**Hand-over note: desktop diode laser engraver**

The customer makes metal and motion components on its own lines and has its own toolroom. It wants a finished product to sell under its own name: a desktop laser engraver for hobbyists and small workshops that mark and cut wood, leather and card. It plans 20,000 a year. Tooling that pays back over that volume is welcome, and so are common catalogue parts that its service desk can replace. This is a cheap to middle-priced product, so cost counts in every choice.

What the buyer needs:
- Engrave the whole face of its standard blank, 400 x 400 mm, lying on the user's own bench.
- Take work from thin sheet up to 40 mm thick. The user changes from one thickness to another without tools.
- Put at least 4 W of blue light on the work.
- Engrave at 100 mm/s, and come back to the same line within 0.2 mm.
- Run within a bench area of 700 mm wide and 750 mm deep, cables included, under a shelf 320 mm above the bench.
- Weigh no more than 5 kg, as it is put away after use.

It must connect to a 12 V adapter of up to 5 A with a 5.5 x 2.1 mm barrel plug, centre positive, and draw no more than 40 W. Jobs come from a computer through a USB-B cable. One switch must cut motors and laser together.

It will run indoors for hours at a time, in smoke and fine soot, so the optics must be protected and easy to clean. The user wears goggles, but stray light should be screened on all sides of the spot, and the spot must stay visible. Some users will want to fix the machine to a board.

---

**What the brief asks of the machine**

The light must sweep 400 x 400 mm at 100 mm/s, and focus anywhere from the bench to 40 mm above it. There is no cutting force. The loads are the machine's own weight, its acceleration and careless hands. I estimate 1.0 kg for the cross-travelling bridge, 0.5 kg for its carriage and 0.3 kg for the laser head.

**Design decisions**

1. **Move the light, not the blank.** A moving bed needs the blank's length plus its travel: 400 + 400 = 800 mm, and the bench gives 750. So the blank lies still inside an open frame, and a gantry carries the laser over it. The frame is 520 x 576 mm. Its stops allow 474 - 2 x 32.9 = 408 mm front to back and 2 x (241 - 35.7) = 410 mm sideways.

2. **Hollow aluminium sections that are frame and track at once.** The side rails and X beam are 20 x 20 mm 6063 with a V-slot above and below. Wheels run in the slots, so no separate guides are needed. The section is about 200 mm², and 1.68 m of it weighs 0.9 kg. The same section in steel would add 1.7 kg and take the machine to 5.3 kg, over the limit. With I about 7,000 mm⁴, the X beam sags 8 N x 523³ / (48 x 70,000 x 7,000) = 0.05 mm under the carriage. Two flat 40 x 20 mm cross beams close the frame. Each takes two screws at each end, which keep the corners square.

3. **Belts, not screws.** A leadscrew of 8 mm lead would turn at 750 rpm for 100 mm/s, and the gantry would need two. A 20-tooth GT2 pulley moves 40 mm a turn, so 150 rpm is enough without a gearbox. Each open belt lies in its rail's top slot, passes under one wheel, over the pulley and under the next wheel. The wheels double as idlers, and about 9 of the 20 teeth are in mesh.

4. **One Y motor, both sides driven.** If only the left side were pulled, 0.1 mm of give over the 50 mm wheelbase would become 1 mm at the far rail, 500 mm away. A second Y motor would add about 9 W to an estimated 36 W and break the 40 W limit. So a 5 mm steel shaft takes the drive across. With half the rated pull, 15 N, on the far belt, it twists by 96 N·mm x 472 / (80,000 x 61) = 0.009 rad, or 0.06 mm at the belt.

5. **The same NEMA 17 on both axes.** It gives 0.28 N·m holding and 0.19 N·m running. On a 6.37 mm pitch radius that is 44 N and 30 N. The gantry needs 1.8 kg x 2 m/s² = 3.6 N, plus perhaps 5 N of rolling drag. At 1/16 step a microstep is 40 / 3,200 = 0.0125 mm.

6. **Three wheels a side, one adjustable.** Each gantry plate has two acetal V wheels above the rail and one below. The carriage has the same three between two plates. Each lower wheel stands on an eccentric with 0.6 mm throw, so a user takes up wear with a spanner. The wheels come with two shielded 625 bearings each.

7. **Motor behind the X beam, laser in front.** The head's 0.3 kg hangs 37.5 mm ahead of the beam's centre, and the motor's 0.225 kg sits 31.5 mm behind it. The motor balances nearly two thirds of the head, which leaves about 0.04 N·m of twist. The one screw in each end of the beam holds by friction only, and a knock on the head, 170 mm below, could turn it. So a 5 mm saddle cradles each end.

8. **Focus by sliding the head.** Raising the whole gantry by 40 mm would lift the X motor's lead from about 287 to 327 mm, into the shelf. Instead the laser sits on a slide plate with 45 mm of travel, clamped by two M5 screws with knurled nuts. At 200 N a screw and a friction of 0.15 they hold 60 N against a weight of 3 N. Two 4 mm pins, 9.5 mm apart in a 4.05 mm slot, limit tilt to 0.05 / 9.5 = 0.3 degrees. The slot's ends are the stops.

9. **A cooled diode behind a window.** The diode takes 2.9 A x 4.6 V = 13.3 W, and about 8 W of that becomes heat. It leaves through a brass sleeve into a finned 40 x 40 x 58 mm sink under a 40 mm fan. A coated window in a screw-on nose keeps soot off the lens. The nose goes on dry, so it comes off for cleaning. Fingers can't grip it inside the screen, so a pin spanner comes in the box, with 1.4 mm pins 10.5 mm apart. The nose ends 12 mm above the screen's edge, so the spanner's legs are longer than that and its handle turns below the screen.

10. **A red screen that moves with the laser.** Three red acrylic panels and the slide plate surround the spot. Red acrylic absorbs blue light and still shows the mark. The focus lies 2 mm under the screen's edge, so a 2 mm slip between that edge and the work sets the height.

11. **The control box is the fourth foot.** It stands behind the rear beam, clear of the blank. Barrel jack, USB-B socket and rocker switch are in its top. A tipped machine would go on firing under its lifted screen, so the main board must carry an accelerometer and a buzzer, which aren't in the model yet. At a lean of 10 degrees, which is one side lifted by 520 x sin 10° = 90 mm, the controller must cut the laser and sound the alarm. Whether the gantry's own shaking can set it off is to be tested. The other three feet are flat plates, each with a 4.5 mm hole for a bracket to a board.

12. **Free cable loops.** A drag chain would add cost and moving mass. The sleeved harness has 660 mm from box to gantry, where the far end of travel takes 570, and 640 mm from gantry to carriage, where it takes 560.

**Making 20,000 a year**

- Rails, beams and heat sink: extruded, sawn, then drilled, bored or tapped. The M5 threads in the beams' ends use the sections' own cores.
- Feet, box, gantry, carriage and slide plates: stamped from 3 mm 5052. They are flat, so they need no bending. Bores that locate axles, pins or the bearing are reamed.
- Box cover: stamped from 1 mm 5052, with four bent flanges.
- Saddles: 5 mm 6061, blanked, drilled and tapped.
- Cross shaft: cut from ground 5 mm shafting.
- Nose, diode sleeve and diode ring: turned.
- Main board and laser driver: FR4 boards, etched and fitted with their parts.
- Screen and driver lid: laser-cut acrylic, flat, with tabs or plain holes.
- End caps and foot pads: moulded in TPE and EPDM.
- Bought: motors, wheels, eccentrics, pulleys, coupler, belts, bearing, fan, diode, lens, window, switch, pin spanner and fasteners.

**Assembly and service**

1. Build the carriage, roll it on to the X beam, and thread and clamp its belt.
2. Add the left plate with its motor, the cross shaft, then the right plate with its bearing.
3. Slide the rear foot and the control box, with its leads already plugged in, into the rear beam's slot and screw on the rails.
4. Roll the gantry on from the front and close the frame with the front beam and its feet.
5. Thread and clamp the Y belts, then fit caps and stops. The stops on both rails also square the gantry.
6. Fit the laser and screen, plug the harness into motors and laser, and tie it.

Belts, wheels and the laser head come off with hand tools, without opening the frame's corners.

**Check against the brief**

| Target | Verdict |
|---|---|
| 400 x 400 mm blank | Met: 410 x 408 mm between stops |
| Work to 40 mm, no tools | Thickness met: 45 mm of travel. Work without tools is to be tested: nothing but friction keeps the clamp screws from turning with their knurled nuts, and the user needs a 2 mm slip |
| 4 W on the work | To be tested: 5.5 W diode, less lens and window losses; so are its cuts in wood, leather and card |
| 100 mm/s | Met by calculation: 30 N against about 9 N; drag to be tested |
| Repeat within 0.2 mm | To be tested; shaft twist takes up to 0.06 mm |
| 700 x 750 mm, cables included | About 605 x 650 mm with the harness; its loops' swing and the room for the adapter's and USB leads are to be tested |
| 320 mm high | About 287 mm at the X motor's lead; how far the loops rise is to be tested |
| 5 kg | Met by estimate: 3.6 kg, at most 4.2 |
| 12 V, 40 W | About 12 V x 3 A = 36 W by estimate, without the lamp, sensors and buzzer still to be added; the full draw is to be measured |
| Plug, USB-B, one switch | Met: 5.5 x 2.1 mm jack, USB-B socket, and a rocker that breaks the 12 V ahead of motors and laser |
| Screened, visible spot | To be tested; a 2 mm gap stays open below |
| Optics protected, easy to clean | A window covers the lens; cleaning is to be tested, and needs the pin spanner from the box |
| Hours of running in soot | To be tested: diode temperature, soot in fan and wheels |
| Fixing to a board | Met: a 4.5 mm hole at each corner takes a bracket |
| Low cost | Not costed; parts, assembly and the payback of tooling over 20,000 a year are to be worked out before release |

All these weak spots stay open. The last is a question for the customer; the other four can injure someone and must change before release:
- There are no limit switches or encoders. A lost step goes unnoticed, and the motors stall against the stops while the laser burns on in one spot. Drivers that sense a stall, or switches at the stops, must cut it.
- Flame detection is missed. A sensor must cut the laser and sound the buzzer; its type and place are to be worked out, and whether a flame can be told from the glowing spot has to be tested.
- The laser is an open class 4 source without the key switch, interlock connector and emission lamp that IEC 60825-1 asks for. This need is missed. All three must be fitted, and the standard's other demands on class 4 checked. To be worked out are how key and interlock break the laser's supply without letting it restart by itself, and a lamp that shows through the goggles.
- The switch is at the rear left, behind the moving gantry. It must move to the front, where a hand reaches it without passing gantry or beam. This need is missed too: its two leads carry up to 3 A, and a guarded way for them is to be worked out. Wheels and belts take the side rails' slots, and at the end of its travel the slide plate passes the rail's inner face at only 240 - 237.8 = 2.2 mm.
- The nose comes off only with its pin spanner, which a user can lose. Will the customer's service desk stock spares? If not, the nose needs a grip that fingers can reach.

None of these four changes is in the model yet: it lacks the stall sensing or end switches, flame sensor, key switch, interlock connector and emission lamp, and its switch is still at the rear left.

design.py (build123d, millimetres) builds the pieces and their assembly, and ends with product, the parts list, where each made piece names the folder of its shop programs. Its other words: bodies: what moves as one, the first standing still; joins: how the copies of a body hold; joints: a tree, each at 0 in the pose drawn; holds_by: the pair that keeps a setting, or hand, or load; stops: copies that meet at the end of a range; couples: gears, screws, belts and cables; cables: drawn only; order: each copy with the way it comes from, and how far; show: about six seconds of the product at work; yearly: how many are made in a year; spec: the ratings, loads, sizes and flows of such a product; drives: what moves each axis; tools: tool points with their payload. Part 1 of 2:

FILE: design.py
"""Desktop diode laser engraver: a gantry on two belts, a carriage on one, and a focus slide set by hand."""
from math import acos, atan2, cos, degrees, hypot, radians, sin

from build123d import *


# ---- V-slot sections (20 series, slot 6)
RAIL = 20
RAIL_CORNER = 1
RAIL_WALL = 1.5
V_MOUTH, THROAT, LIP = 9, 6.2, 1.8
SLOT_W, SLOT_FLOOR, SLOT_DEPTH = 11, 6.4, 6.1
CORE_D = 4.2  # tap drill of M5
CORE_SIDE = 4.8  # the core's flank, on which the corner screws bear
LINE_W, LINE_DEPTH = 1, 0.3  # fine lines along the closed faces
RAIL_LINE, BEAM_LINE = 6.5, 15.5
END_THREAD = 16
TICK_PITCH, TICK_DEPTH, TICK_FROM = 5, 0.2, 5.2
TICK_LONG, TICK_SHORT = 3.4, 1.8

# ---- frame
FRAME_W, RAIL_L, FRAME_H = 520, 576, 78
BEAM_W = 40
RAIL_X, RAIL_Z = (FRAME_W - RAIL) / 2, FRAME_H - RAIL / 2
BEAM_L, BEAM_Y = FRAME_W - 2 * RAIL, (RAIL_L - BEAM_W) / 2
CORNER_YS = [end * (BEAM_Y + core * RAIL / 2) for end in (-1, 1) for core in (-1, 1)]
CORNER_BORE = 9.5
STOP_YS = STOP_FRONT, STOP_REAR = -206, BEAM_Y  # on both rails, so that the gantry is squared against either pair
SLEEVE_D, SLEEVE_L, STOP_DRILL = 6, 5, 16.5
PLATE_T = 3
M3_HOLE, M4_HOLE, M5_HOLE, M3_SINK = 3.4, 4.5, 5.5, 7
SUNK_HEAD = 6.72  # ISO 10642 M3
CAP_NOTCH = (7, 2.2)
CAP_PEG, CAP_PEG_D, CAP_RIB, CAP_GRIP = 7, 4.45, 0.8, 0.6  # the soft peg ends short of the corner screw; it is 0.25 wider than the core, its six ribs 0.6
PAD_L, PAD_H, PAD_WALL = 17, 7, 1
NOTCH = 21.5  # feet and box plate leave the rail's end free
FOOT_W, FOOT_TOE = 80, 31
FOOT_SCREWS, FOOT_HOLE = (35, 70), (16, 11)  # from the outer edge; the hole takes a bracket that fixes the foot to a board
FOOT_OUTLINE = [(0, PAD_WALL, 3), (0, FRAME_H - NOTCH, 1.5), (-NOTCH, FRAME_H - NOTCH, 1.5), (-NOTCH, FRAME_H, 1.5),
                (-FOOT_W, FRAME_H, 3), (-FOOT_W, FRAME_H - RAIL, 5), (-FOOT_TOE, PAD_WALL, 5)]

# ---- control box, from the middle of the frame, with heights above the table
BOX_X, BOX_W, BOX_DEPTH, BOX_BOTTOM, BOX_T = -164, 110, 29, 2, 1
BOX_H, BOX_Z, BOX_Y = FRAME_H - BOX_BOTTOM, (FRAME_H + BOX_BOTTOM) / 2, RAIL_L / 2 + PLATE_T
BOX_RELIEF, BOX_SEAM = 3.5, 0.3
BOX_MOUNTS = (-229, -103)
BOX_POSTS = [(BOX_X + side * 50, z) for side in (-1, 1) for z in (20, 50)]
BOX_PADS = (-FRAME_W / 2 + FOOT_HOLE[0], -126)
BOX_TIE_Z = 24.5  # a spare hole for a cable tie
BOX_PLATE_OUTLINE = [(-FRAME_W / 2, PAD_WALL, 3), (-108, PAD_WALL, 3), (-108, FRAME_H - RAIL, 1.5), (-95, FRAME_H - RAIL, 3),
                     (-95, FRAME_H, 3), (-FRAME_W / 2 + NOTCH, FRAME_H, 1.5), (-FRAME_W / 2 + NOTCH, FRAME_H - NOTCH, 1.5),
                     (-FRAME_W / 2, FRAME_H - NOTCH, 1.5)]
BOARD_T = 1.6
MAIN_W, MAIN_H, MAIN_Z, MAIN_HOLES = 90, 68, 41, (82, 60)
MAIN_CORNER, DRIVER_CORNER, BOARD_HOLE = 2, 3, 3.2
STANDOFF_D, STANDOFF_L = 4.2, 10
MAIN_Y = RAIL_L / 2 + STANDOFF_L
MAIN_MOUNTS = [(BOX_X + i * MAIN_HOLES[0] / 2, MAIN_Z + j * MAIN_HOLES[1] / 2) for i in (-1, 1) for j in (-1, 1)]
JACK_X, JACK_WINDOW = -190, (10, 12)  # 5.5 x 2.1 barrel socket
USB_X, USB_WINDOW = -174, (13, 12)  # USB-B socket
MAIN_SOCKETS = {"x": (1, -6), "y": (24, -6), "laser": (24, 1.5), "switch": (36, 11)}  # on the board, seen from behind
SWITCH_PITCH, SWITCH_SEAT, SWITCH_PLUG = 3.96, (7, 5), 10  # JST VH, side entry: its seat from the pads and above the board, its plug's length
SOCKET_Y, LEAD_BEND = MAIN_Y + BOARD_T + 5.5, 9
SWITCH_AT, SWITCH_WINDOW = (-206.5, 309.5), (19.2, 12.9)  # in the top, beside the sockets, in sight from the front
TOP_WINDOWS = [((JACK_X, SOCKET_Y), JACK_WINDOW), ((USB_X, SOCKET_Y), USB_WINDOW), (SWITCH_AT, SWITCH_WINDOW)]
VENT, VENT_PITCH, VENT_COUNT, VENT_Z = (3, 24), 7, 9, 28
END_VENT, END_VENT_Y, END_VENT_ZS = (12, 2), 302, range(18, 69, 5)
GROMMET_Y, GROMMET_Z, GROMMET_D, HARNESS_D = 307, 35, 10, 6.5
GRIP_BITE = 0.5  # of the cord grip's rib into the harness, all round
HARNESS_WAY = 7  # the harness is laid in from the flange's edge, as its plugs are wider than the hole
PAD_NOTCH = (PAD_L + 2, PAD_WALL + 0.6)

# ---- catalogue V-slot hardware (V wheel on two 625 bearings, spacers, coupler) and GT2 belt drive
WHEEL_D, WHEEL_W, WHEEL_RIB_D = 23.9, 10.2, 14
WHEEL_FLAT = 5.2  # the eccentrics press each wheel 0.05 into its V
BEARING_D, BEARING_W, BEARING_RING, SHIM_D, SHIM_T = 16, 5, 8.5, 8, 1
BEARING_PLAY = 0.008  # normal radial clearance
WHEEL_STACK, WHEEL_ROW, WHEEL_SPAN = 2 * BEARING_W + SHIM_T, 20, 25
SPACER_D, SPACER_L, AXLE_BORE = 8, 6, 5.1
ECCENTRIC_AF, ECCENTRIC_D, ECCENTRIC_COLLAR, ECCENTRIC_HOLE = 10, 7.12, 2.5, 7.2
THROW, LEAD_IN = 0.6, 0.3
FLOAT_HOLE, WASHER_D, WASHER_T = 6.5, 10, 1  # the carriage's lower axle follows its one eccentric, and is clamped on the rear plate
HALF_GAP = WHEEL_STACK / 2 + SPACER_L
BELT_W, BELT_PITCH, BELT_BACK, BELT_TOOTH, TOOTH_R = 6, 2, 0.76, 0.76, 0.555
BELT_LAND = BELT_TOOTH - SLOT_DEPTH  # the belt's tooth side, from the top of its rail
BIGHT_LEAD = 10
Y_CLAMPS, X_CLAMP, PINCH = (-270, 277), 254, 0.15
TEETH, PULLEY_OD, GROOVE_D, TIP_R = 20, 12.22, 1.16, 0.15  # GT2
PULLEY_D, PULLEY_HUB, PULLEY_TRACK, PULLEY_FLANGE = 16, 7, 7, 1
PULLEY_L, PULLEY_MID = PULLEY_HUB + PULLEY_TRACK + PULLEY_FLANGE, PULLEY_HUB + PULLEY_TRACK / 2
GROOVE_CIRCLE = PULLEY_OD / 2 - BELT_TOOTH + GROOVE_D / 2
DEG_PER_MM = 360 / (TEETH * BELT_PITCH)
SHAFT_BORE, SHAFT_D, SHAFT_FLAT = 5, 4.99, 2  # motor shafts and stock ground shafting, 5 g6
COUPLER_D, COUPLER_L, COUPLER_SLIT, COUPLER_SCREW, COUPLER_SEAT = 16, 16, 1, 4.9, 3.4
MOTOR_W, MOTOR_L, MOTOR_HOLES, MOTOR_PILOT, MOTOR_SHAFT = 42.3, 34, 31, 22, 25  # NEMA 17
MOTOR_THREAD = 4.5
PLUG_AT = (MOTOR_W / 2 + 1, -29)  # floor of the motor's socket: from the shaft, from the face
PLUG = (14, 5.5, 9)

# ---- gantry; its plates are drawn with their heights above the table
GANTRY_Y = 40
SIDE_X = RAIL_X + HALF_GAP
XBEAM_L, XBEAM_OFFSET, XBEAM_Z, SHAFT_Z = 2 * SIDE_X, -11, 176, 136
XBEAM_Y = GANTRY_Y + XBEAM_OFFSET
SIDE_HALF = [(25, 36, 6), (30.5, 72, 20), (40.5, 88, 14), (32, 106, 20), (32, 187, 4)]
SIDE_WINDOW, SIDE_WINDOW_Z = (15, 52), 90
BELT_SLOT, BELT_SLOT_Z = (8, 2.6), XBEAM_Z + 6.7
TIE_HOLE, TIE_AT = 4, (25, 180.5)
TIE_LOOP, TIE_T = (10.4, 7), 0.8
SPARE_HOLES = [(side * y, z) for side in (-1, 1) for y, z in ((24, 145), (18, 44))]
SADDLE_T, SADDLE_SCREW, SADDLE_PLAY = 5, 15, 0.25
SADDLE_HALF = [(21, -17, 3), (21, 11, 3), (RAIL / 2 + SADDLE_PLAY, 11, 1), (RAIL / 2 + SADDLE_PLAY, -RAIL / 2, 0.8)]
END_BEARING_D, END_FLANGE_D, END_FLANGE_T = 11, 12.5, 1  # F685
END_SCREW = (END_FLANGE_D + SHIM_D) / 2 + 0.1  # each head bears on a shim and overhangs the flange
COUPLER_X = -245
SHAFT_FROM, SHAFT_TO = COUPLER_X + COUPLER_L / 2 + 0.5, SIDE_X + PLATE_T + END_FLANGE_T
SHAFT_L = SHAFT_TO - SHAFT_FROM
SHAFT_FLAT_AT, SHAFT_FLAT_L = RAIL_X - PULLEY_MID + PULLEY_HUB / 2 - SHAFT_FROM, 8
X_STOP = 241

# ---- carriage; its plates are drawn about the middle of the X beam
CARRIAGE_X = -134
X_MOTOR_UP = 65
CROWN = [(27.5, 38, 8), (27.5, 92, 4)]
FRONT_HALF = [(32.5, -88, 4), (32.5, 2, 20), (44, 20, 15), *CROWN]
REAR_HALF = [(9, -30, 8), (25, 3, 15), (48, 20, 15), *CROWN]
CROWN_HOLE, CROWN_AT = 3, (23, 87)
GRILLE_RADII, GRILLE_SLOT, GRILLE_SPOKE = (4.8, 10.2, 15.6, 21), 2.4, 3
FRONT_WINDOW = [(0, 17, 0.8), (2.6, 8, 1.2), (6, 8, 1.2), (6, 32, 5.9), (-6, 32, 5.9), (-6, 8, 1.2), (-2.6, 8, 1.2)]  # with the scale's pointer
LONG_SLOT, LONG_SLOT_AT = (6.5, 82), (13, -30)
REAR_WINDOW, REAR_WINDOW_UP = (12, 38), 13
THUMB_X, THUMB_Z = 26, 97
KNOB_D, KNOB_T, KNOB_COLLAR, KNOB_L = 16, 4, 10, 10  # GB/T 806 M5, behind the front plate where fingers have room
PIN_D, PIN_L, PIN_OUT, PIN_ZS = 4, 6, 2.8, (92.5, 102)  # ISO 2338: two pins, one above the other, guide the slide
PIN_HOLE = PIN_D - 0.03  # press fit
FRONT_Y = XBEAM_Y - HALF_GAP - PLATE_T  # the face that the slide lies on
REAR_Y = XBEAM_Y + HALF_GAP + PLATE_T  # the face that the X motor lies on

# ---- laser head, from the lower edge of the slide plate
HEAD_Z = 2  # the focus lies this far under the shield
SLIDE_W, SLIDE_H, SLIDE_SLOT, SLIDE_SLOT_FROM = 65, 104, 5.4, 6
SLIDE_SLOT_TO = THUMB_Z - HEAD_Z + 3
FOCUS_TRAVEL, GUIDE_W = 45, 4.05  # the guide slot lies behind the laser, and its ends are the stops
GUIDE_FROM, GUIDE_TO = PIN_ZS[0] - PIN_D / 2 - FOCUS_TRAVEL - HEAD_Z, PIN_ZS[1] + PIN_D / 2 - HEAD_Z
SINK, SINK_L, SINK_UP, SINK_CORE, SINK_CORNER, SINK_HOLE = 40, 58, 26, 26, 3, 10
FIN_T, FIN_GAP, FIN_GAPS = 1, 1.7, 10
OUTER_GAP = 4  # depth of the gaps beside the corner posts, which keep a web of 4.5 to the core
SINK_SCREWS = [(x, z) for x in (-8, 8) for z in (9, 49)]  # 16 x 40 pattern of laser modules
LOCK_Z, SHIELD_SCREW_Z, LEAD_WAY = 21, 36, (4, 4)  # a key reaches the sleeve's set screw through the guide slot
BARREL_D, BARREL_BORE, BARREL_L = 15.97, 16, 26
NOSE_THREAD, NOSE_SPIGOT, NOSE_RELIEF = 14, 6, (12.5, 2)
LENS_D, LENS_L, LENS_THREAD = 9, 8, 9  # M9 x 0.5
DIODE_D, DIODE_SEAT_D, DIODE_Z, DIODE_SEAT, BEAM_WAY = 9, 9.04, 10, 1.2, 7  # 9 mm can
DIODE_FLANGE, RING_D, RING_L, RING_NOSE, RING_BORE, RING_SLOT = 1.5, 10, 12.5, (8.6, 2.5), 6, 1.5  # M10 x 0.5
RING_THREAD = BARREL_L - DIODE_Z - DIODE_SEAT - 1.5
DIODE_PINS, DIODE_PIN_D, DIODE_PLUG = [(0, -1.27), (0, 1.27), (1.27, 0)], 0.6, (5.6, 14)  # the third pin keys the plug
NOSE_TOP, NOSE_TIP, NOSE_L, NOSE_EYE, NOSE_TAP, NOSE_DRILL = 25, 14, 14, 7, 7, 9
WINDOW_D, WINDOW_T = 12.7, 1  # keeps the smoke off the lens
SPANNER_D, SPANNER_DEPTH, SPANNER_SPAN = 1.5, 2.5, 10.5  # holes for a pin spanner in the nose's tip
FAN_H, FAN_HOLES = 20, 32
FAN_THREAD, SINK_THREAD = 9, 7
LOW_SPACER, HIGH_SPACER, LID_NOTCH = 8, 11, (8, 12)
LID_SCREW_L = 50
LASER_SOCKET, DIODE_SOCKET, FAN_SOCKET = (-15.5, 0), (9.5, -4.5), (9.7, -12.5)  # pins on the driver board; the last two lie under it
SOCKET_H, XH_PITCH, PH_PITCH = 7, 2.5, 2  # JST XH and PH
XH_MOUTH, PH_MOUTH = (9.2, 3.4), (6.3, 2.6)  # side entry: the mouth from the pins, its leads from the board
PANEL_T, SHIELD_W, SHIELD_X = 2.5, 44, 17.5
SHIELD_OUTLINE = [(-SHIELD_W / 2, 0, 1), (SHIELD_W / 2, 0, 1), (SHIELD_W / 2, 56, 4), (0, 71, 12), (-SHIELD_W / 2, 56, 4)]
TAB_L, TAB_ZS, TAB_PLAY, TAB_OUT = 6, (6, 19), 0.4, 2.5
LASER_Y = FRONT_Y - PLATE_T - SINK / 2
SINK_Z = HEAD_Z + SINK_UP
FAN_Z = SINK_Z + SINK_L
DRIVER_Z = FAN_Z + FAN_H + LOW_SPACER
LID_Z = DRIVER_Z + BOARD_T + HIGH_SPACER

# ---- travel, from stop to stop
Y_REACH, X_REACH = 32.9, 35.7  # from the middle of a plate to the centre of a stop that it touches
Y_RANGE = [STOP_FRONT + Y_REACH - GANTRY_Y, STOP_REAR - Y_REACH - GANTRY_Y]
X_RANGE = [X_REACH - X_STOP - CARRIAGE_X, X_STOP - X_REACH - CARRIAGE_X]
FOCUS_RANGE = [0, FOCUS_TRAVEL]
Y_SCALE, X_SCALE = (-215, 400), (-205, 410)  # start, length

RIGHT, LEFT, BACK, FRONT, UP, DOWN = (1, 0, 0), (-1, 0, 0), (0, 1, 0), (0, -1, 0), (0, 0, 1), (0, 0, -1)
BASE = (Align.CENTER, Align.CENTER, Align.MIN)
TOP = (Align.CENTER, Align.CENTER, Align.MAX)
CUT = Mode.SUBTRACT


# ======== sketches
def rounded(corners):
    """A polygon of corners (x, y, radius)."""
    with BuildSketch() as sketch:
        with BuildLine():
            Polyline([corner[:2] for corner in corners], close=True)
        make_face()
        for x, y, radius in corners:
            if radius:
                fillet(sketch.vertices().sort_by_distance((x, y, 0))[0], radius)
    face = sketch.sketch.face()
    return face if face.normal_at().Z > 0 else -face


def both_sides(half):
    return half + [(-x, y, r) for x, y, r in reversed(half)]


def half_section(points):
    """The half section (radius, z) of a round piece."""
    with BuildSketch(Plane.XZ) as sketch:
        with BuildLine():
            Polyline(points, close=True)
        make_face()
    return sketch.sketch


def v_slot():
    """A slot that opens toward +y, about its core."""
    top, floor = RAIL / 2, RAIL / 2 - SLOT_DEPTH
    return rounded(both_sides([(SLOT_FLOOR / 2, floor, 0), (SLOT_W / 2, floor + (SLOT_W - SLOT_FLOOR) / 2, 0), (SLOT_W / 2, top - LIP, 0),
                               (THROAT / 2, top - LIP, 0), (THROAT / 2, top - (V_MOUTH - THROAT) / 2, 0), (V_MOUTH / 2, top, 0)]))


def fine_line():
    """A line in the face that looks toward +y."""
    return rounded([(-LINE_W / 2, RAIL / 2, 0), (0, RAIL / 2 - LINE_DEPTH, 0), (LINE_W / 2, RAIL / 2, 0)])


def rail_section():
    """20 x 20: V-slots above and below, closed and hollow at the sides."""
    inside = RAIL / 2 - RAIL_WALL
    slot, line = v_slot(), fine_line()
    void = rounded(both_sides([(3.5, CORE_SIDE, 0), (5.6, 6.9, 0.5), (5.6, inside, 0.5)]))
    with BuildSketch() as sketch:
        RectangleRounded(RAIL, RAIL, RAIL_CORNER)
        Circle(CORE_D / 2, mode=CUT)
        for turn in (0, 180):
            add(slot.rotate(Axis.Z, turn), mode=CUT)
            add(void.rotate(Axis.Z, turn + 90), mode=CUT)
            for offset in (-RAIL_LINE, RAIL_LINE):
                add(line.translate((offset, 0)).rotate(Axis.Z, turn + 90), mode=CUT)
    return sketch.sketch


def beam_section():
    """40 x 20: a V-slot in each narrow face, two cores, one void; two lines above, three below."""
    inside = RAIL / 2 - RAIL_WALL
    quarter = [(6.1, 2.5, 0.5), (7.5, 3.9, 0.5), (12.6, 3.9, 0.5), (15.6, 6.9, 0.5), (15.6, inside, 0.5)]
    void = rounded(both_sides([(x, -y, r) for x, y, r in reversed(quarter)] + quarter))
    slot, line = v_slot(), fine_line()
    with BuildSketch() as sketch:
        RectangleRounded(BEAM_W, RAIL, RAIL_CORNER)
        add(void, mode=CUT)
        with GridLocations(RAIL, 0, 2, 1):
            Circle(CORE_D / 2, mode=CUT)
        for turn in (0, 180):
            add(slot.translate((0, RAIL / 2)).rotate(Axis.Z, turn + 90), mode=CUT)
            for offset in (-BEAM_LINE, BEAM_LINE):
                add(line.translate((offset, 0)).rotate(Axis.Z, turn), mode=CUT)
        add(line.rotate(Axis.Z, 180), mode=CUT)
    return sketch.sketch


def sink_section():
    """Core, four corner posts and straight fins; the back has lands for the screws."""
    with BuildSketch() as sketch:
        RectangleRounded(SINK, SINK, SINK_CORNER)
        Circle(SINK_HOLE / 2, mode=CUT)
        for turn in (0, 90, 180, 270):
            for depth, gaps in ((OUTER_GAP, (0, FIN_GAPS - 1)), ((SINK - SINK_CORE) / 2, range(1, FIN_GAPS - 1) if turn else (3, 6))):
                with Locations([Rot(Z=turn) * Pos((k - (FIN_GAPS - 1) / 2) * (FIN_T + FIN_GAP), SINK / 2) for k in gaps]):
                    SlotOverall(2 * depth, FIN_GAP, rotation=90, mode=CUT)
    return sketch.sketch


def ticks(scale):
    """(place along the rail, length) of each tick of a scale."""
    start, length = scale
    return [(start + k * TICK_PITCH, TICK_SHORT if k % 2 else TICK_LONG) for k in range(length // TICK_PITCH + 1)]


def tick_cut(length):
    """What a 90 degree cutter takes out of a rail's top face, along +x."""
    with BuildPart() as part:
        with BuildSketch(Plane.YZ):
            Polygon((RAIL / 2 - TICK_DEPTH, 0), (RAIL / 2, -TICK_DEPTH), (RAIL / 2, TICK_DEPTH), align=None)
        extrude(amount=length)
        with Locations([Pos(x, RAIL / 2) * Rot(X=90) for x in (0, length)]):
            Cone(TICK_DEPTH, 0, TICK_DEPTH, align=BASE)
    return part.part


def scale_cuts(scale):
    cuts = {length: tick_cut(length) for length in (TICK_SHORT, TICK_LONG)}
    return [Pos(TICK_FROM, 0, -place) * cuts[length] for place, length in ticks(scale)]


# ======== frame
def side_rail(outer, scale=None):
    """Along z, which points to the front; outer is the side that the screws come from."""
    face = [Location(Plane((outer * RAIL / 2, 0, -y), z_dir=(outer, 0, 0))) for y in (*CORNER_YS, *STOP_YS)]
    with BuildPart() as part:
        extrude(rail_section(), RAIL_L / 2, both=True)
        with Locations(face[:len(CORNER_YS)]):
            CounterBoreHole(M5_HOLE / 2, CORNER_BORE / 2, RAIL / 2 - CORE_SIDE)
        with Locations(face[len(CORNER_YS):]):
            Cylinder(3 / 2, STOP_DRILL, align=TOP, mode=CUT)  # M3
        if scale:
            add(scale_cuts(scale), mode=CUT)
    return part.part


def make_left_rail():
    return side_rail(-1, Y_SCALE)


def make_right_rail():
    return side_rail(1)


def make_cross_beam():
    with BuildPart() as part:
        extrude(beam_section(), BEAM_L / 2, both=True)
        with Locations([(x, 0, end * (BEAM_L - END_THREAD) / 2) for x in (-RAIL / 2, RAIL / 2) for end in (-1, 1)]):
            Cylinder(5 / 2, END_THREAD, mode=CUT)  # M5
    return part.part


def make_end_cap():
    with BuildPart() as part:
        with BuildSketch():
            RectangleRounded(RAIL, RAIL, RAIL_CORNER)
            with Locations((0, RAIL / 2)):
                RectangleRounded(CAP_NOTCH[0], 2 * CAP_NOTCH[1], 0.8, mode=CUT)  # for the belt's tail
        extrude(amount=PLATE_T)
        Cylinder(CAP_PEG_D / 2, CAP_PEG, align=TOP)  # pressed into the rail's core
        chamfer(part.faces().sort_by(Axis.Z)[0].edges(), 0.5)
        with PolarLocations((CORE_D + CAP_GRIP - CAP_RIB) / 2, 6):
            Cylinder(CAP_RIB / 2, CAP_PEG - 2, align=TOP)
        with GridLocations(13.8, 0, 2, 1):
            Box(2.8, 8, PLATE_T, align=TOP)  # keys in the rail's voids
    return part.part


def make_foot():
    """About its outer edge, with heights above the table."""
    with BuildPart() as part:
        extrude(rounded(FOOT_OUTLINE), PLATE_T / 2, both=True)
        with Locations([(-x, RAIL_Z) for x in FOOT_SCREWS]):
            Hole(M5_HOLE / 2)
        with Locations((-FOOT_HOLE[0], FOOT_HOLE[1])):
            Hole(M4_HOLE / 2)
    return part.part


def make_foot_pad():
    with BuildPart() as part:
        Box(PAD_L, PLATE_T + 2 * PAD_WALL, PAD_H, align=BASE)
        fillet(part.edges().filter_by(Axis.X).group_by(Axis.Z)[0], 0.5)
        with Locations((0, 0, PAD_WALL)):
            Box(PAD_L, PLATE_T, PAD_H, align=BASE, mode=CUT)
    return part.part


def tube(outside, bore, length, edge=0.0):
    with BuildPart() as part:
        Cylinder(outside / 2, length, align=BASE)
        if edge:
            chamfer(part.edges().filter_by(GeomType.CIRCLE), edge)
        Hole(bore / 2)
    return part.part


# ======== control box
def make_box_plate():
    """Carries the main board, and is the fourth foot."""
    with BuildPart() as part:
        extrude(rounded(BOX_PLATE_OUTLINE), PLATE_T)
        for d, places in ((M5_HOLE, [(x, RAIL_Z) for x in BOX_MOUNTS]), (M3_HOLE, BOX_POSTS), (STANDOFF_D, MAIN_MOUNTS),
                          (M4_HOLE, [(BOX_PADS[0], FOOT_HOLE[1])]), (TIE_HOLE, [(BOX_PADS[0], BOX_TIE_Z)])):
            with Locations(places):
                Hole(d / 2)
    return part.part


def on_cover(x, z):
    """A place on the cover's back, seen from inside."""
    return x - BOX_X, z - BOX_Z


def make_box_cover():
    """A tray: its back on z = 0, four flanges bent up."""
    bend = 2 * BOX_T  # outside radius
    with BuildPart() as part:
        for plane, width, length in ((Plane.XZ, BOX_W, BOX_H), (Plane.YZ, BOX_H, BOX_W)):
            with BuildSketch(plane):
                add(rounded(both_sides([(width / 2, 0, bend), (width / 2, BOX_DEPTH, 0), (width / 2 - BOX_T, BOX_DEPTH, 0),
                                        (width / 2 - BOX_T, BOX_T, bend - BOX_T)])))
            extrude(amount=length / 2 - bend, both=True)
        with Locations((0, 0, BOX_RELIEF)):  # above their reliefs the flanges widen and close the corners
            with GridLocations(0, BOX_H - BOX_T, 1, 2):
                Box(BOX_W, BOX_T, BOX_DEPTH - BOX_RELIEF, align=BASE)
            with GridLocations(BOX_W - BOX_T, 0, 2, 1):
                Box(BOX_T, BOX_H - 2 * (BOX_T + BOX_SEAM), BOX_DEPTH - BOX_RELIEF, align=BASE)
        with BuildSketch():
            with Locations([on_cover(*post) for post in BOX_POSTS]):
                Circle(M3_HOLE / 2)
            with Locations(on_cover(BOX_X, VENT_Z)):
                with GridLocations(VENT_PITCH, 0, VENT_COUNT, 1):
                    SlotOverall(VENT[1], VENT[0], rotation=90)
        extrude(amount=BOX_T, mode=CUT)
        with BuildSketch(Plane.XZ.offset(-BOX_H / 2)):
            for (x, y), window in TOP_WINDOWS:
                with Locations((x - BOX_X, BOX_Y + BOX_DEPTH - y)):
                    RectangleRounded(*window, 0.5)
        extrude(amount=BOX_T, mode=CUT)
        with BuildSketch(Plane.YZ.offset(BOX_W / 2)):
            with Locations([(z - BOX_Z, BOX_Y + BOX_DEPTH - END_VENT_Y) for z in END_VENT_ZS]):
                SlotOverall(*END_VENT, rotation=90)
        extrude(amount=-BOX_T, mode=CUT)
        with BuildSketch(Plane.YZ.offset(-BOX_W / 2)):
            with Locations((GROMMET_Z - BOX_Z, BOX_Y + BOX_DEPTH - GROMMET_Y)):
                Circle(GROMMET_D / 2)
                Rectangle(HARNESS_WAY, BOX_DEPTH, align=(Align.CENTER, Align.MIN))
        extrude(amount=BOX_T, mode=CUT)
        with Locations((BOX_PADS[1] - BOX_X, (BOX_T - BOX_H) / 2, BOX_DEPTH)):
            Box(PAD_NOTCH[0], BOX_T, PAD_NOTCH[1], align=TOP, mode=CUT)
    return part.part


def drilled_plate(width, height, corner, thickness, holes, d):
    with BuildPart() as part:
        with BuildSketch():
            RectangleRounded(width, height, corner)
            with GridLocations(*holes, 2, 2):
                Circle(d / 2, mode=CUT)
        extrude(amount=thickness)
    return part.part


def make_main_board():
    return drilled_plate(MAIN_W, MAIN_H, MAIN_CORNER, BOARD_T, MAIN_HOLES, BOARD_HOLE)


# ======== gantry
def make_cross_shaft():
    with BuildPart() as part:
        Cylinder(SHAFT_D / 2, SHAFT_L, align=BASE)
        chamfer(part.edges().filter_by(GeomType.CIRCLE), 0.4)
        with Locations((SHAFT_FLAT, 0, SHAFT_FLAT_AT)):  # under the pulley's set screw
            Box(SHAFT_D, SHAFT_D, SHAFT_FLAT_L, align=(Align.MIN, Align.CENTER, Align.CENTER), mode=CUT)
    return part.part


def make_x_beam():
    """Along z, which points to the left; +x is its front."""
    with BuildPart() as part:
        extrude(rail_section(), XBEAM_L / 2, both=True)
        with Locations([(0, 0, end * (XBEAM_L - END_THREAD) / 2) for end in (-1, 1)]):
            Cylinder(5 / 2, END_THREAD, mode=CUT)  # M5
        with Locations([Pos(RAIL / 2, 0, end * X_STOP) * Rot(Y=90) for end in (-1, 1)]):
            Cylinder(3 / 2, RAIL / 2, align=TOP, mode=CUT)  # M3
        add(scale_cuts(X_SCALE), mode=CUT)
    return part.part


def gantry_outline():
    """What both gantry plates have: wheels, window, beam screws and the slot for the X belt's tail."""
    with BuildSketch() as sketch:
        add(rounded(both_sides(SIDE_HALF)))
        with Locations([(side * WHEEL_SPAN, RAIL_Z + WHEEL_ROW) for side in (-1, 1)]):
            Circle(AXLE_BORE / 2, mode=CUT)
        with Locations((0, RAIL_Z - WHEEL_ROW)):
            Circle(ECCENTRIC_HOLE / 2, mode=CUT)
        with Locations((0, SIDE_WINDOW_Z)):
            RectangleRounded(*SIDE_WINDOW, 4, mode=CUT)
        with Locations([(XBEAM_OFFSET + k * SADDLE_SCREW, XBEAM_Z) for k in (-1, 0, 1)]):
            Circle(M5_HOLE / 2, mode=CUT)
        with Locations((XBEAM_OFFSET, BELT_SLOT_Z)):
            SlotOverall(*BELT_SLOT, mode=CUT)
    return sketch.sketch


def eccentric_lead_in(height, face):
    """The chamfer at the mouth of an eccentric's hole, on the plate's face at z = face."""
    with BuildPart() as part:
        with Locations(Pos(0, height, face) * Rot(X=180 if face else 0)):
            Cone(ECCENTRIC_HOLE / 2 + LEAD_IN, ECCENTRIC_HOLE / 2, LEAD_IN, align=BASE)
    return part.part


def motor_seat():
    """NEMA 17: pilot and four M3 on 31 mm."""
    with BuildSketch() as sketch:
        Circle(MOTOR_PILOT / 2 + 0.15)
        with GridLocations(MOTOR_HOLES, MOTOR_HOLES, 2, 2):
            Circle(M3_HOLE / 2)
    return sketch.sketch


def make_left_plate():
    with BuildPart() as part:
        extrude(gantry_outline(), PLATE_T)
        extrude(Pos(0, SHAFT_Z) * motor_seat(), PLATE_T, mode=CUT)
        with Locations(TIE_AT, *SPARE_HOLES):
            Hole(TIE_HOLE / 2)
        add(eccentric_lead_in(RAIL_Z - WHEEL_ROW, PLATE_T), mode=CUT)
    return part.part


def make_right_plate():
    with BuildPart() as part:
        extrude(gantry_outline(), PLATE_T)
        with Locations((0, SHAFT_Z)):
            Hole(END_BEARING_D / 2)  # H7
        with Locations([(side * END_SCREW, SHAFT_Z) for side in (-1, 1)]):
            Hole(AXLE_BORE / 2)
        add(eccentric_lead_in(RAIL_Z - WHEEL_ROW, 0), mode=CUT)
    return part.part


def make_saddle():
    """Cradles the end of the X beam, which has only one screw, and keeps it from turning."""
    with BuildPart() as part:
        extrude(rounded(both_sides(SADDLE_HALF)), SADDLE_T)
        with GridLocations(2 * SADDLE_SCREW, 0, 2, 1):
            Hole(5 / 2)  # M5
    return part.part


# ======== carriage
def carriage_outline(half, lower_hole):
    with BuildSketch() as sketch:
        add(rounded(both_sides(half)))
        with Locations([(side * WHEEL_SPAN, WHEEL_ROW) for side in (-1, 1)]):
            Circle(AXLE_BORE / 2, mode=CUT)
        with Locations((0, -WHEEL_ROW)):
            Circle(lower_hole / 2, mode=CUT)
        with Locations([(side * CROWN_AT[0], CROWN_AT[1]) for side in (-1, 1)]):
            Circle(CROWN_HOLE / 2, mode=CUT)
    return sketch.sketch


def grille():
    """Four rings of slots between four slanted spokes."""
    with BuildSketch() as sketch:
        for radius in GRILLE_RADII:
            span = 90 - degrees((GRILLE_SPOKE + GRILLE_SLOT) / radius) - 1
            for turn in (0, 90, 180, 270):
                SlotArc(Edge.make_circle(radius, start_angle=turn - span / 2, end_angle=turn + span / 2), GRILLE_SLOT)
    return sketch.sketch


def tab_slots(heights=TAB_ZS):
    """For the tabs of the shield's sides."""
    with BuildSketch() as sketch:
        with Locations([(side * SHIELD_X, z) for side in (-1, 1) for z in heights]):
            RectangleRounded(PANEL_T + TAB_PLAY, TAB_L + 2 * TAB_PLAY, 0.3)
    return sketch.sketch


def make_front_plate():
    with BuildPart() as part:
        extrude(carriage_outline(FRONT_HALF, ECCENTRIC_HOLE), PLATE_T)
        extrude(Pos(0, X_MOTOR_UP) * grille(), PLATE_T, mode=CUT)
        with BuildSketch():
            add(rounded(FRONT_WINDOW))
            add(tab_slots([FRONT_HALF[0][1] + TAB_ZS[0] + 1]))
            for side in (-1, 1):
                with Locations((side * LONG_SLOT_AT[0], LONG_SLOT_AT[1])):
                    SlotOverall(LONG_SLOT[1], LONG_SLOT[0], rotation=90)
                with Locations((side * THUMB_X, THUMB_Z - XBEAM_Z)):
                    Circle(M5_HOLE / 2)
            with Locations([(0, z - XBEAM_Z) for z in PIN_ZS]):
                Circle(PIN_HOLE / 2)
        extrude(amount=PLATE_T, mode=CUT)
        add(eccentric_lead_in(-WHEEL_ROW, 0), mode=CUT)
    return part.part


def make_rear_plate():
    with BuildPart() as part:
        extrude(carriage_outline(REAR_HALF, FLOAT_HOLE), PLATE_T)
        extrude(Pos(0, X_MOTOR_UP) * motor_seat(), PLATE_T, mode=CUT)
        with BuildSketch():
            with Locations((0, REAR_WINDOW_UP)):
                SlotOverall(REAR_WINDOW[1], REAR_WINDOW[0], rotation=90)
        extrude(amount=PLATE_T, mode=CUT)
    return part.part


# ======== laser head
def make_slide_plate():
    """z = 0 is its back."""
    with BuildPart() as part:
        with BuildSketch():
            RectangleRounded(SLIDE_W, SLIDE_H, 4, align=(Align.CENTER, Align.MIN))
            with Locations([(side * THUMB_X, (SLIDE_SLOT_FROM + SLIDE_SLOT_TO) / 2) for side in (-1, 1)]):
                SlotOverall(SLIDE_SLOT_TO - SLIDE_SLOT_FROM, SLIDE_SLOT, rotation=90, mode=CUT)
            add(tab_slots(), mode=CUT)
            with Locations((0, (GUIDE_FROM + GUIDE_TO) / 2)):
                SlotOverall(GUIDE_TO - GUIDE_FROM, GUIDE_W, rotation=90, mode=CUT)
        extrude(amount=PLATE_T)
        with Locations([Pos(x, SINK_UP + z) * Rot(X=180) for x, z in SINK_SCREWS]):
            CounterSinkHole(M3_HOLE / 2, M3_SINK / 2, counter_sink_angle=90)
    return part.part


def make_heat_sink():
    """Stands on z = 0, its back toward +y."""
    with BuildPart() as part:
        extrude(sink_section(), SINK_L)
        Cylinder(BARREL_BORE / 2, BARREL_L, align=BASE, mode=CUT)  # H7
        Cone(BARREL_BORE / 2 + 0.3, BARREL_BORE / 2, 0.3, align=BASE, mode=CUT)
        with Locations((0, 0, SINK_L)):
            with GridLocations(FAN_HOLES, FAN_HOLES, 2, 2):
                Cylinder(3 / 2, FAN_THREAD, align=TOP, mode=CUT)  # M3
            Box(SINK, *LEAD_WAY, align=(Align.MIN, Align.CENTER, Align.MAX), mode=CUT)  # for the diode's leads
        with Locations([Pos(x, SINK / 2, z) * Rot(X=-90) for x, z in SINK_SCREWS]):
            Cylinder(3 / 2, SINK_THREAD, align=TOP, mode=CUT)  # M3
        with Locations(Pos(0, 0, LOCK_Z) * Rot(X=-90)):
            Cylinder(3 / 2, SINK, align=BASE, mode=CUT)  # M3
        with Locations(Pos(0, 0, SHIELD_SCREW_Z) * Rot(X=90)):
            Cylinder(4 / 2, SINK, align=BASE, mode=CUT)  # M4
    return part.part


def make_diode_sleeve():
    """The diode and its ring go in from above, the lens is screwed in from below; M14 x 1 outside takes the nose."""
    r, thread, relief = BARREL_D / 2, NOSE_THREAD / 2, NOSE_RELIEF[0] / 2
    lens_top = LENS_THREAD - NOSE_SPIGOT
    with BuildPart() as part:
        revolve(half_section([
            (LENS_D / 2, -NOSE_SPIGOT), (thread - 0.6, -NOSE_SPIGOT), (thread, 0.6 - NOSE_SPIGOT), (thread, -NOSE_RELIEF[1]),
            (relief, -NOSE_RELIEF[1]), (relief, 0), (r, 0), (r, BARREL_L - 0.5), (r - 0.5, BARREL_L), (RING_D / 2, BARREL_L),
            (RING_D / 2, BARREL_L - RING_THREAD), (RING_D / 2 - 0.25, BARREL_L - RING_THREAD), (RING_D / 2 - 0.25, DIODE_Z + DIODE_SEAT + 0.2),
            (DIODE_SEAT_D / 2, DIODE_Z + DIODE_SEAT), (DIODE_SEAT_D / 2, DIODE_Z),
            (BEAM_WAY / 2, DIODE_Z), (BEAM_WAY / 2, lens_top + 1), (LENS_D / 2 - 0.25, lens_top + 1), (LENS_D / 2 - 0.25, lens_top),
            (LENS_D / 2, lens_top)]), Axis.Z)
    return part.part


def make_diode_ring():
    """Clamps the diode's flange on its seat, through which the heat leaves; its nose stands on z = 0."""
    with BuildPart() as part:
        revolve(half_section([(RING_BORE / 2, 0), (RING_NOSE[0] / 2, 0), (RING_NOSE[0] / 2, RING_NOSE[1] - 0.7), (RING_D / 2, RING_NOSE[1]),
                              (RING_D / 2, RING_L), (RING_BORE / 2, RING_L)]), Axis.Z)
        with Locations((0, 0, RING_L)):
            Box(RING_D, RING_SLOT, RING_SLOT, align=TOP, mode=CUT)
    return part.part


def make_nose():
    """Hangs from z = 0."""
    core = NOSE_THREAD / 2 - 0.5
    with BuildPart() as part:
        revolve(half_section([
            (NOSE_THREAD / 2, 0), (NOSE_TOP / 2, 0), (NOSE_TOP / 2, -1), (NOSE_TIP / 2, -NOSE_L), (NOSE_EYE / 2, -NOSE_L),
            (NOSE_EYE / 2, -NOSE_DRILL), (core, -NOSE_DRILL), (core, -NOSE_TAP), (NOSE_THREAD / 2, -NOSE_TAP)]), Axis.Z)
        with Locations([(side * SPANNER_SPAN / 2, 0, -NOSE_L) for side in (-1, 1)]):
            Cylinder(SPANNER_D / 2, SPANNER_DEPTH, align=BASE, mode=CUT)
    return part.part


def make_driver_board():
    return drilled_plate(SINK, SINK, DRIVER_CORNER, BOARD_T, (FAN_HOLES, FAN_HOLES), BOARD_HOLE)


def make_driver_lid():
    with BuildPart() as part:
        add(drilled_plate(SINK, SINK, 4, PANEL_T, (FAN_HOLES, FAN_HOLES), M3_HOLE))
        with BuildSketch():
            with Locations((-SINK / 2, 0)):
                RectangleRounded(2 * LID_NOTCH[0], LID_NOTCH[1], 1.5)  # for the laser's plug
        extrude(amount=PANEL_T, mode=CUT)
    return part.part


def make_shield_front():
    with BuildPart() as part:
        extrude(rounded(SHIELD_OUTLINE), PANEL_T)
        extrude(tab_slots(), PANEL_T, mode=CUT)
        with Locations((0, SINK_UP + SHIELD_SCREW_Z)):
            Hole(M4_HOLE / 2)
    return part.part


def make_shield_side():
    with BuildPart() as part:
        with BuildSketch():
            Rectangle(SINK - TAB_PLAY, SINK_UP - TAB_PLAY, align=(Align.CENTER, Align.MIN))
            with Locations([(0, z) for z in TAB_ZS]):
                Rectangle(SINK + 2 * TAB_OUT, TAB_L)
        extrude(amount=PANEL_T / 2, both=True)
    return part.part


# ======== bought parts
def screw(d, length, head, key):
    """head: its half section from the shank up; key: across the flats of its socket."""
    tip = 0.12 * d
    with BuildPart() as part:
        revolve(half_section([(0, -length), (d / 2 - tip, -length), (d / 2, tip - length), *head, (0, head[-1][1])]), Axis.Z)
        with BuildSketch(Plane.XY.offset(head[-1][1])):
            RegularPolygon(key / 2, 6, major_radius=False)
        extrude(amount=-0.4 * d, mode=CUT)
    return part.part


def button_screw(d, length):
    """ISO 7380"""
    rim, high = 0.95 * d, 0.55 * d
    with BuildPart() as part:
        with BuildSketch(Plane.XZ):
            with BuildLine():
                Polyline((0.4 * d, high), (0, high), (0, -length), (0.38 * d, -length), (d / 2, 0.12 * d - length), (d / 2, 0), (rim, 0), (rim, 0.15 * high))
                RadiusArc((rim, 0.15 * high), (0.4 * d, high), -1.1 * d)
            make_face()
        revolve(axis=Axis.Z)
        with BuildSketch(Plane.XY.offset(high)):
            RegularPolygon({3: 2, 4: 2.5, 5: 3}[d] / 2, 6, major_radius=False)
        extrude(amount=-0.33 * d, mode=CUT)
    return part.part


def cap_screw(d, length):
    """ISO 4762"""
    head, key = {2.5: (4.5, 2), 3: (5.5, 2.5), 5: (8.5, 4)}[d]
    return screw(d, length, [(d / 2, 0), (head / 2, 0), (head / 2, 0.9 * d), (0.45 * head, d)], key)


def sunk_screw(length):
    """ISO 10642 M3"""
    return screw(3, length, [(1.5, 1.5 - SUNK_HEAD / 2), (SUNK_HEAD / 2, 0)], 2)


def set_screw(length):
    """ISO 4026 M3"""
    return screw(3, length, [(1.5, 0)], 1.5)


def pan_screw(length):
    """DIN 7985 M3"""
    with BuildPart() as part:
        with BuildSketch(Plane.XZ):
            with BuildLine():
                Polyline((1.6, 2.4), (0, 2.4), (0, -length), (1.15, -length), (1.5, 0.35 - length), (1.5, 0), (3, 0), (3, 1.4))
                RadiusArc((3, 1.4), (1.6, 2.4), -3)
            make_face()
        revolve(axis=Axis.Z)
        with Locations([Pos(Z=2.4) * Rot(Z=turn) for turn in (0, 90)]):
            Box(3, 0.7, 1.4, align=TOP, mode=CUT)
    return part.part


def make_thumb_nut():
    """GB/T 806 M5: its collar stands on z = 0."""
    with BuildPart() as part:
        Cylinder(KNOB_COLLAR / 2, KNOB_L, align=BASE)
        with Locations((0, 0, KNOB_L - KNOB_T)):
            add(tube(KNOB_D, 5, KNOB_T, 0.5))
            with PolarLocations(KNOB_D / 2, 30):
                Cylinder(0.4, KNOB_T, align=BASE, mode=CUT)
        Hole(5 / 2)
    return part.part


def make_guide_pin():
    """ISO 2338"""
    with BuildPart() as part:
        Cylinder(PIN_D / 2, PIN_L, align=BASE)
        chamfer(part.edges().filter_by(GeomType.CIRCLE), 0.4)
    return part.part


def make_lock_nut():
    """DIN 985 M5"""
    with BuildPart() as part:
        with BuildSketch():
            RegularPolygon(8 / 2, 6, major_radius=False)
        extrude(amount=5)
        revolve(half_section([(2.5, 0), (4, 0), (4.7, 0.5), (4.7, 3), (3.9, 3.5), (3.9, 4.5), (3.4, 5), (2.5, 5)]), Axis.Z, mode=Mode.INTERSECT)
    return part.part


def make_slot_nut(d):
    """z = 0 bears under the slot's lips; it slides along x."""
    with BuildPart() as part:
        Box(8, 10, 2.4, align=TOP)
        Box(8, 6, 0.8, align=BASE)
        Hole(d / 2)
    return part.part


def make_box_post():
    with BuildPart() as part:
        with BuildSketch():
            RegularPolygon(5 / 2, 6, major_radius=False, rotation=30)
        extrude(amount=BOX_DEPTH - BOX_T)
        Hole(3 / 2)
    return part.part


def make_v_wheel():
    rim, side = WHEEL_D / 2, WHEEL_D / 2 - (WHEEL_W - WHEEL_FLAT) / 2
    half = [(rim, WHEEL_FLAT / 2), (side, WHEEL_W / 2), (BEARING_D / 2 + 0.3, WHEEL_W / 2), (BEARING_D / 2, WHEEL_W / 2 - 0.3),
            (BEARING_D / 2, SHIM_T / 2), (WHEEL_RIB_D / 2, SHIM_T / 2)]
    with BuildPart() as part:
        revolve(half_section(half + [(r, -z) for r, z in reversed(half)]), Axis.Z)
    return part.part


def make_wheel_bearings():
    """What turns of a wheel's two 625ZZ: their outer rings and shields."""
    rim, bore, face = BEARING_D / 2, (BEARING_RING + BEARING_PLAY) / 2, WHEEL_STACK / 2
    half = [(WHEEL_RIB_D / 2, SHIM_T / 2), (rim, SHIM_T / 2), (rim, face - 0.15), (rim - 0.15, face), (13.4 / 2, face), (13.4 / 2, face - 0.3), (bore, face - 0.3)]
    with BuildPart() as part:
        revolve(half_section(half + [(r, -z) for r, z in reversed(half)]), Axis.Z)
    return part.part


def make_wheel_hub():
    """What stands still of them: the inner rings and the shim between."""
    return tube(BEARING_RING, 5, WHEEL_STACK, 0.15)


def make_eccentric():
    """The hexagon stands on z = 0, the collar goes into the plate, the boss bears on the wheel's inner ring."""
    with BuildPart() as part:
        with BuildSketch():
            RegularPolygon(ECCENTRIC_AF / 2, 6, major_radius=False)
        extrude(amount=SPACER_L - SHIM_T)
        Cylinder(ECCENTRIC_D / 2, ECCENTRIC_COLLAR, align=TOP)
        chamfer(part.faces().sort_by(Axis.Z)[0].edges(), 0.2)
        with Locations((THROW, 0)):
            Cylinder(SHIM_D / 2, SPACER_L, align=BASE)
            Hole(AXLE_BORE / 2)
    return part.part

def make_pulley():
    """GT2, 20 teeth; the hub stands on z = 0."""
    with BuildPart() as part:
        add(tube(PULLEY_D, SHAFT_BORE, PULLEY_L, 0.3))
        with Locations((0, 0, PULLEY_HUB)):
            Cylinder(PULLEY_D / 2, PULLEY_TRACK, align=BASE, mode=CUT)
        with BuildSketch(Plane.XY.offset(PULLEY_HUB)) as teeth:
            Circle(PULLEY_OD / 2)
            with PolarLocations(GROOVE_CIRCLE, TEETH):
                Circle(GROOVE_D / 2, mode=CUT)
            fillet([tip for tip in teeth.vertices() if hypot(tip.X, tip.Y) > PULLEY_OD / 2 - 0.01], TIP_R)
            Circle(SHAFT_BORE / 2, mode=CUT)
        extrude(amount=PULLEY_TRACK)
        with Locations([Pos(0, 0, PULLEY_HUB / 2) * Rot(Z=turn) * Rot(Y=90) for turn in (0, 90)]):
            Cylinder(3 / 2, PULLEY_D, align=BASE, mode=CUT)  # M3
    return part.part


def make_coupler():
    """Slit along +x and across the middle, so that each screw clamps its own shaft."""
    with BuildPart() as part:
        add(tube(COUPLER_D, SHAFT_BORE, COUPLER_L, 0.3))
        Box(COUPLER_D, COUPLER_SLIT, COUPLER_L, align=(Align.MIN, Align.CENTER, Align.MIN), mode=CUT)
        with Locations((0, 0, COUPLER_L / 2)):
            Box(COUPLER_D, COUPLER_D, COUPLER_SLIT, align=(Align.MIN, Align.CENTER, Align.CENTER), mode=CUT)
        for z in (COUPLER_L / 4, 3 * COUPLER_L / 4):
            with Locations(Pos(COUPLER_SCREW, COUPLER_SEAT, z) * Rot(X=-90)):
                Cylinder(5 / 2, COUPLER_D, align=BASE, mode=CUT)
                Cylinder(2.9 / 2, COUPLER_SEAT, align=TOP, mode=CUT)
                Cylinder(2.5 / 2, COUPLER_D, align=TOP, mode=CUT)  # M2.5
    return part.part


def make_end_outer_ring():
    """F685ZZ: the flange stands on z = 0."""
    with BuildPart() as part:
        Cylinder(END_FLANGE_D / 2, END_FLANGE_T, align=BASE)
        Cylinder(END_BEARING_D / 2, BEARING_W - END_FLANGE_T, align=TOP)
        Hole(7 / 2)
        with Locations((0, 0, END_FLANGE_T - BEARING_W / 2)):
            Cylinder(8.6 / 2, 1.6, mode=CUT)  # ball track
    return part.part


def make_end_inner_ring():
    with BuildPart() as part:
        Cylinder(6.9 / 2, BEARING_W, align=BASE)
        with Locations((0, 0, BEARING_W / 2)):
            Cylinder(8.55 / 2, 1.55)  # balls
        Hole(SHAFT_BORE / 2)
    return part.part


def make_motor():
    """NEMA 17: its face on z = 0, its socket toward +y."""
    with BuildPart() as part:
        for z, length, corner in ((0, 8, 4), (-8, 16, 6), (-24, MOTOR_L - 24, 4)):
            with BuildSketch(Plane.XY.offset(z)) as outline:
                Rectangle(MOTOR_W, MOTOR_W)
                chamfer(outline.vertices(), corner)
            extrude(amount=-length)
        Cylinder(MOTOR_PILOT / 2, 2, align=BASE)
        with Locations((0, MOTOR_W / 2, PLUG_AT[1])):
            Box(PLUG[0] + 2, 8, 10)
        with Locations((0, *PLUG_AT)):
            Box(PLUG[0] - 0.06, PLUG[2], PLUG[1], align=(Align.CENTER, Align.MIN, Align.CENTER), mode=CUT)
        Hole(SHAFT_BORE / 2 + 0.02)
        with Locations((0, 0, -16)):
            Cylinder(22.4 / 2, 16.2, mode=CUT)
        with GridLocations(MOTOR_HOLES, MOTOR_HOLES, 2, 2):
            Cylinder(3 / 2, MOTOR_THREAD, align=TOP, mode=CUT)
        with Locations((0, 0, -MOTOR_L)):
            Cylinder(9 / 2, 2, align=BASE, mode=CUT)
            with GridLocations(MOTOR_HOLES, MOTOR_HOLES, 2, 2):
                Cylinder(6 / 2, 2.5, align=BASE, mode=CUT)
                with Locations((0, 0, 0.5)):
                    Cylinder(5.2 / 2, 2, align=BASE)  # heads of its tie screws
    return part.part


def make_rotor():
    with BuildPart() as part:
        with Locations((0, 0, 2 - MOTOR_L)):
            Cylinder(SHAFT_D / 2, MOTOR_L - 2 + MOTOR_SHAFT, align=BASE)
        chamfer(part.edges().filter_by(GeomType.CIRCLE), 0.3)
        with Locations((0, 0, -16)):
            Cylinder(22 / 2, 16)
        with Locations((SHAFT_FLAT, 0, 4)):
            Box(SHAFT_D, SHAFT_D, MOTOR_SHAFT, align=(Align.MIN, Align.CENTER, Align.MIN), mode=CUT)
    return part.part


def make_motor_plug():
    with BuildPart() as part:
        Box(*PLUG, align=BASE)
        with Locations((0, 0, 3)):
            Box(PLUG[0] + 2, PLUG[1] + 1.5, PLUG[2] - 5, align=BASE)
        with Locations((0, 0, PLUG[2])):
            with GridLocations(2, 0, 6, 1):
                Box(1.4, 2, 2, align=TOP, mode=CUT)
    return part.part


def belt_run(line, teeth_from, teeth_to):
    """The length of a GT2 belt that lies in a rail's slot, teeth down. line: its tooth side, from the rail's top."""
    count = int((teeth_to - teeth_from) / BELT_PITCH)
    with BuildPart() as part:
        with BuildSketch():
            add(rounded([(u, v, 0) for u, v in line] + [(u, v + BELT_BACK, 0) for u, v in reversed(line)]))
            with Locations([(teeth_from + (k + 0.5) * BELT_PITCH, BELT_LAND - BELT_TOOTH + TOOTH_R) for k in range(count)]):
                Circle(TOOTH_R)
        extrude(amount=BELT_W / 2, both=True)
    return part.part


def make_y_belt():
    end, nut = RAIL_L / 2, Y_CLAMPS[0] - 5
    return belt_run([(-end - PLATE_T, -1.9), (-end, -1.9), (nut, BELT_LAND), (end - 1, BELT_LAND)], nut, end - 1)


def make_x_belt():
    nut, slot, out = X_CLAMP + 4, BELT_SLOT_Z - XBEAM_Z - RAIL / 2 - BELT_BACK, SIDE_X + PLATE_T
    return belt_run([(0.5 - SIDE_X, BELT_LAND), (nut, BELT_LAND), (SIDE_X - 0.5, slot), (out + 1, slot), (out + 10, 1), (out + 26, 12)], 0.5 - SIDE_X, nut)


def belt_bight(height):
    """The same belt where it leaves the slot: under a wheel, over the pulley at height, under the other wheel."""
    wheel, pulley = Vector(WHEEL_SPAN, WHEEL_ROW - RAIL / 2), Vector(0, height)
    apart = wheel - pulley
    lean = atan2(apart.Y, apart.X) + acos((WHEEL_D / 2 + BELT_BACK + PULLEY_OD / 2) / apart.length)
    across, along = Vector(cos(lean), sin(lean)), Vector(sin(lean), -cos(lean))
    start = pulley + across * (PULLEY_OD / 2)
    strand = apart.dot(along)
    with BuildPart() as part:
        with BuildSketch() as sketch:
            with BuildLine():
                ends = []
                for off in (0, BELT_BACK):
                    on_pulley, on_wheel = PULLEY_OD / 2 + off, WHEEL_D / 2 + BELT_BACK - off
                    ends.append([pulley + (0, on_pulley), Vector(WHEEL_SPAN + BIGHT_LEAD, BELT_LAND + BELT_BACK + off)])
                    RadiusArc(ends[-1][0], pulley + across * on_pulley, on_pulley)
                    Line(pulley + across * on_pulley, wheel - across * on_wheel)
                    RadiusArc(wheel - across * on_wheel, wheel - (0, on_wheel), -on_wheel)
                    Line(wheel - (0, on_wheel), ends[-1][1])
                for a, b in zip(*ends):
                    Line(a, b)
            make_face()
            with Locations([start + along * u - across * (BELT_TOOTH - TOOTH_R - 0.01) for u in range(4, int(strand), BELT_PITCH)]):
                Circle(TOOTH_R - 0.01)
            with Locations([pulley + Vector(PULLEY_OD / 2 - BELT_TOOTH + TOOTH_R, 0).rotate(Axis.Z, k * 360 / TEETH) for k in range(1, TEETH // 4 + 1)]):
                Circle(TOOTH_R)  # in mesh
            mirror(sketch.sketch, Plane.YZ)
        extrude(amount=BELT_W / 2, both=True)
    return part.part


def make_fan_frame():
    with BuildPart() as part:
        with BuildSketch(Plane.XY, Plane.XY.offset(FAN_H - 4)):
            RectangleRounded(SINK, SINK, 3)
        extrude(amount=4)
        Cylinder(SINK / 2 - 0.2, FAN_H, align=BASE)
        with GridLocations(FAN_HOLES + 0.4, FAN_HOLES + 0.4, 2, 2):
            Box(6, 6, FAN_H, align=BASE)
        Hole(SINK / 2 - 1.2)
        with GridLocations(FAN_HOLES, FAN_HOLES, 2, 2):
            Hole(M3_HOLE / 2)
        Cylinder(22 / 2, 3, align=BASE)
        for turn in (0, 90):
            Box(SINK - 2, 2, 2, rotation=(0, 0, turn), align=BASE)
        Cylinder(8 / 2, 15, align=BASE)
    return part.part


def make_fan_rotor():
    with BuildPart() as part:
        with Locations([Rot(Z=k * 360 / 7) * Pos(14, 0, 11) * Rot(X=35) for k in range(7)]):
            Box(7.4, 0.9, 14)
        with Locations((0, 0, 3.5)):
            Cylinder(22 / 2, 15, align=BASE)
            Cylinder(8.1 / 2, 11.6, align=BASE, mode=CUT)
    return part.part


def make_diode():
    """9 mm can: the flange stands on z = 0, the window looks down."""
    with BuildPart() as part:
        Cylinder(DIODE_D / 2, DIODE_FLANGE, align=BASE)
        Cylinder(6.6 / 2, 3.5, align=TOP)
        with Locations(DIODE_PINS):
            Cylinder(DIODE_PIN_D / 2, 8, align=BASE)
    return part.part


def make_diode_plug():
    """Goes on to the diode's pins through the ring, once that is tight; its two leads come with it."""
    with BuildPart() as part:
        Cylinder(DIODE_PLUG[0] / 2, DIODE_PLUG[1], align=BASE)
        chamfer(part.edges().filter_by(GeomType.CIRCLE), 0.4)
        with Locations(DIODE_PINS):
            Cylinder(DIODE_PIN_D / 2 - 0.015, 8, align=BASE, mode=CUT)
    return part.part


def make_window():
    with BuildPart() as part:
        Cylinder(WINDOW_D / 2, WINDOW_T, align=BASE)
    return part.part


def make_lens():
    with BuildPart() as part:
        add(tube(LENS_D, 6, LENS_L))
        with Locations((0, 0, 3)):
            Cylinder(6 / 2, 3, align=BASE)
        Box(LENS_D, 1, 1, align=BASE, mode=CUT)
    return part.part


def make_rocker_switch():
    with BuildPart() as part:
        Box(19, 12.7, 11, align=TOP)
        Box(21, 15, 2, align=BASE)
        with BuildSketch(Plane.XZ):
            Polygon((-8.3, 2), (8.3, 2), (8.3, 5.1), (0, 3.1), (-8.3, 3.1), align=None)
        extrude(amount=5, both=True)
        with BuildSketch(Plane.XZ):  # catches
            Polygon((-10.1, -BOX_T), (-9.5, -5), (9.5, -5), (10.1, -BOX_T), align=None)
        extrude(amount=2, both=True)
        with Locations([(x, 0, -11) for x in (-3.5, 3.5)]):
            Box(0.8, 4.8, 6, align=TOP)
    return part.part


def make_grommet():
    """Two halves on a film hinge, folded round the harness; the hole holds them shut. z = 0 is the outside of the wall."""
    bore, hole = HARNESS_D / 2, GROMMET_D / 2
    with BuildPart() as part:
        revolve(half_section([(bore, -4), (hole - 0.3, -4), (hole + 0.7, -BOX_T - 0.5), (hole + 0.7, -BOX_T), (hole, -BOX_T), (hole, 0),
                              (hole + 1.5, 0), (hole + 1.5, 2), (bore + 1, 3), (bore, 3),
                              (bore, 1), (bore - GRIP_BITE, 0.5), (bore - GRIP_BITE, -1.5), (bore, -2)]), Axis.Z)
        with Locations((hole + 1, 0)):
            Box(2 * GROMMET_D, 0.3, GROMMET_D, align=(Align.MAX, Align.CENTER, Align.CENTER), mode=CUT)
    return part.part


def make_cable_tie():
    """Drawn tight round a plate's edge and the harness; the origin is the middle of the loop."""
    with BuildPart() as part:
        with BuildSketch():
            RectangleRounded(TIE_LOOP[0] + 2 * TIE_T, TIE_LOOP[1] + 2 * TIE_T, 1)
            RectangleRounded(*TIE_LOOP, 0.2, mode=CUT)
        extrude(amount=1, both=True)
        with Locations((3, TIE_LOOP[1] / 2, 0)):
            Box(4, 3.5, 4, align=(Align.CENTER, Align.MIN, Align.CENTER))
    return part.part


# ======== places
def at(point, z=UP, x=None):
    return Location(Plane(point, x_dir=x, z_dir=z))
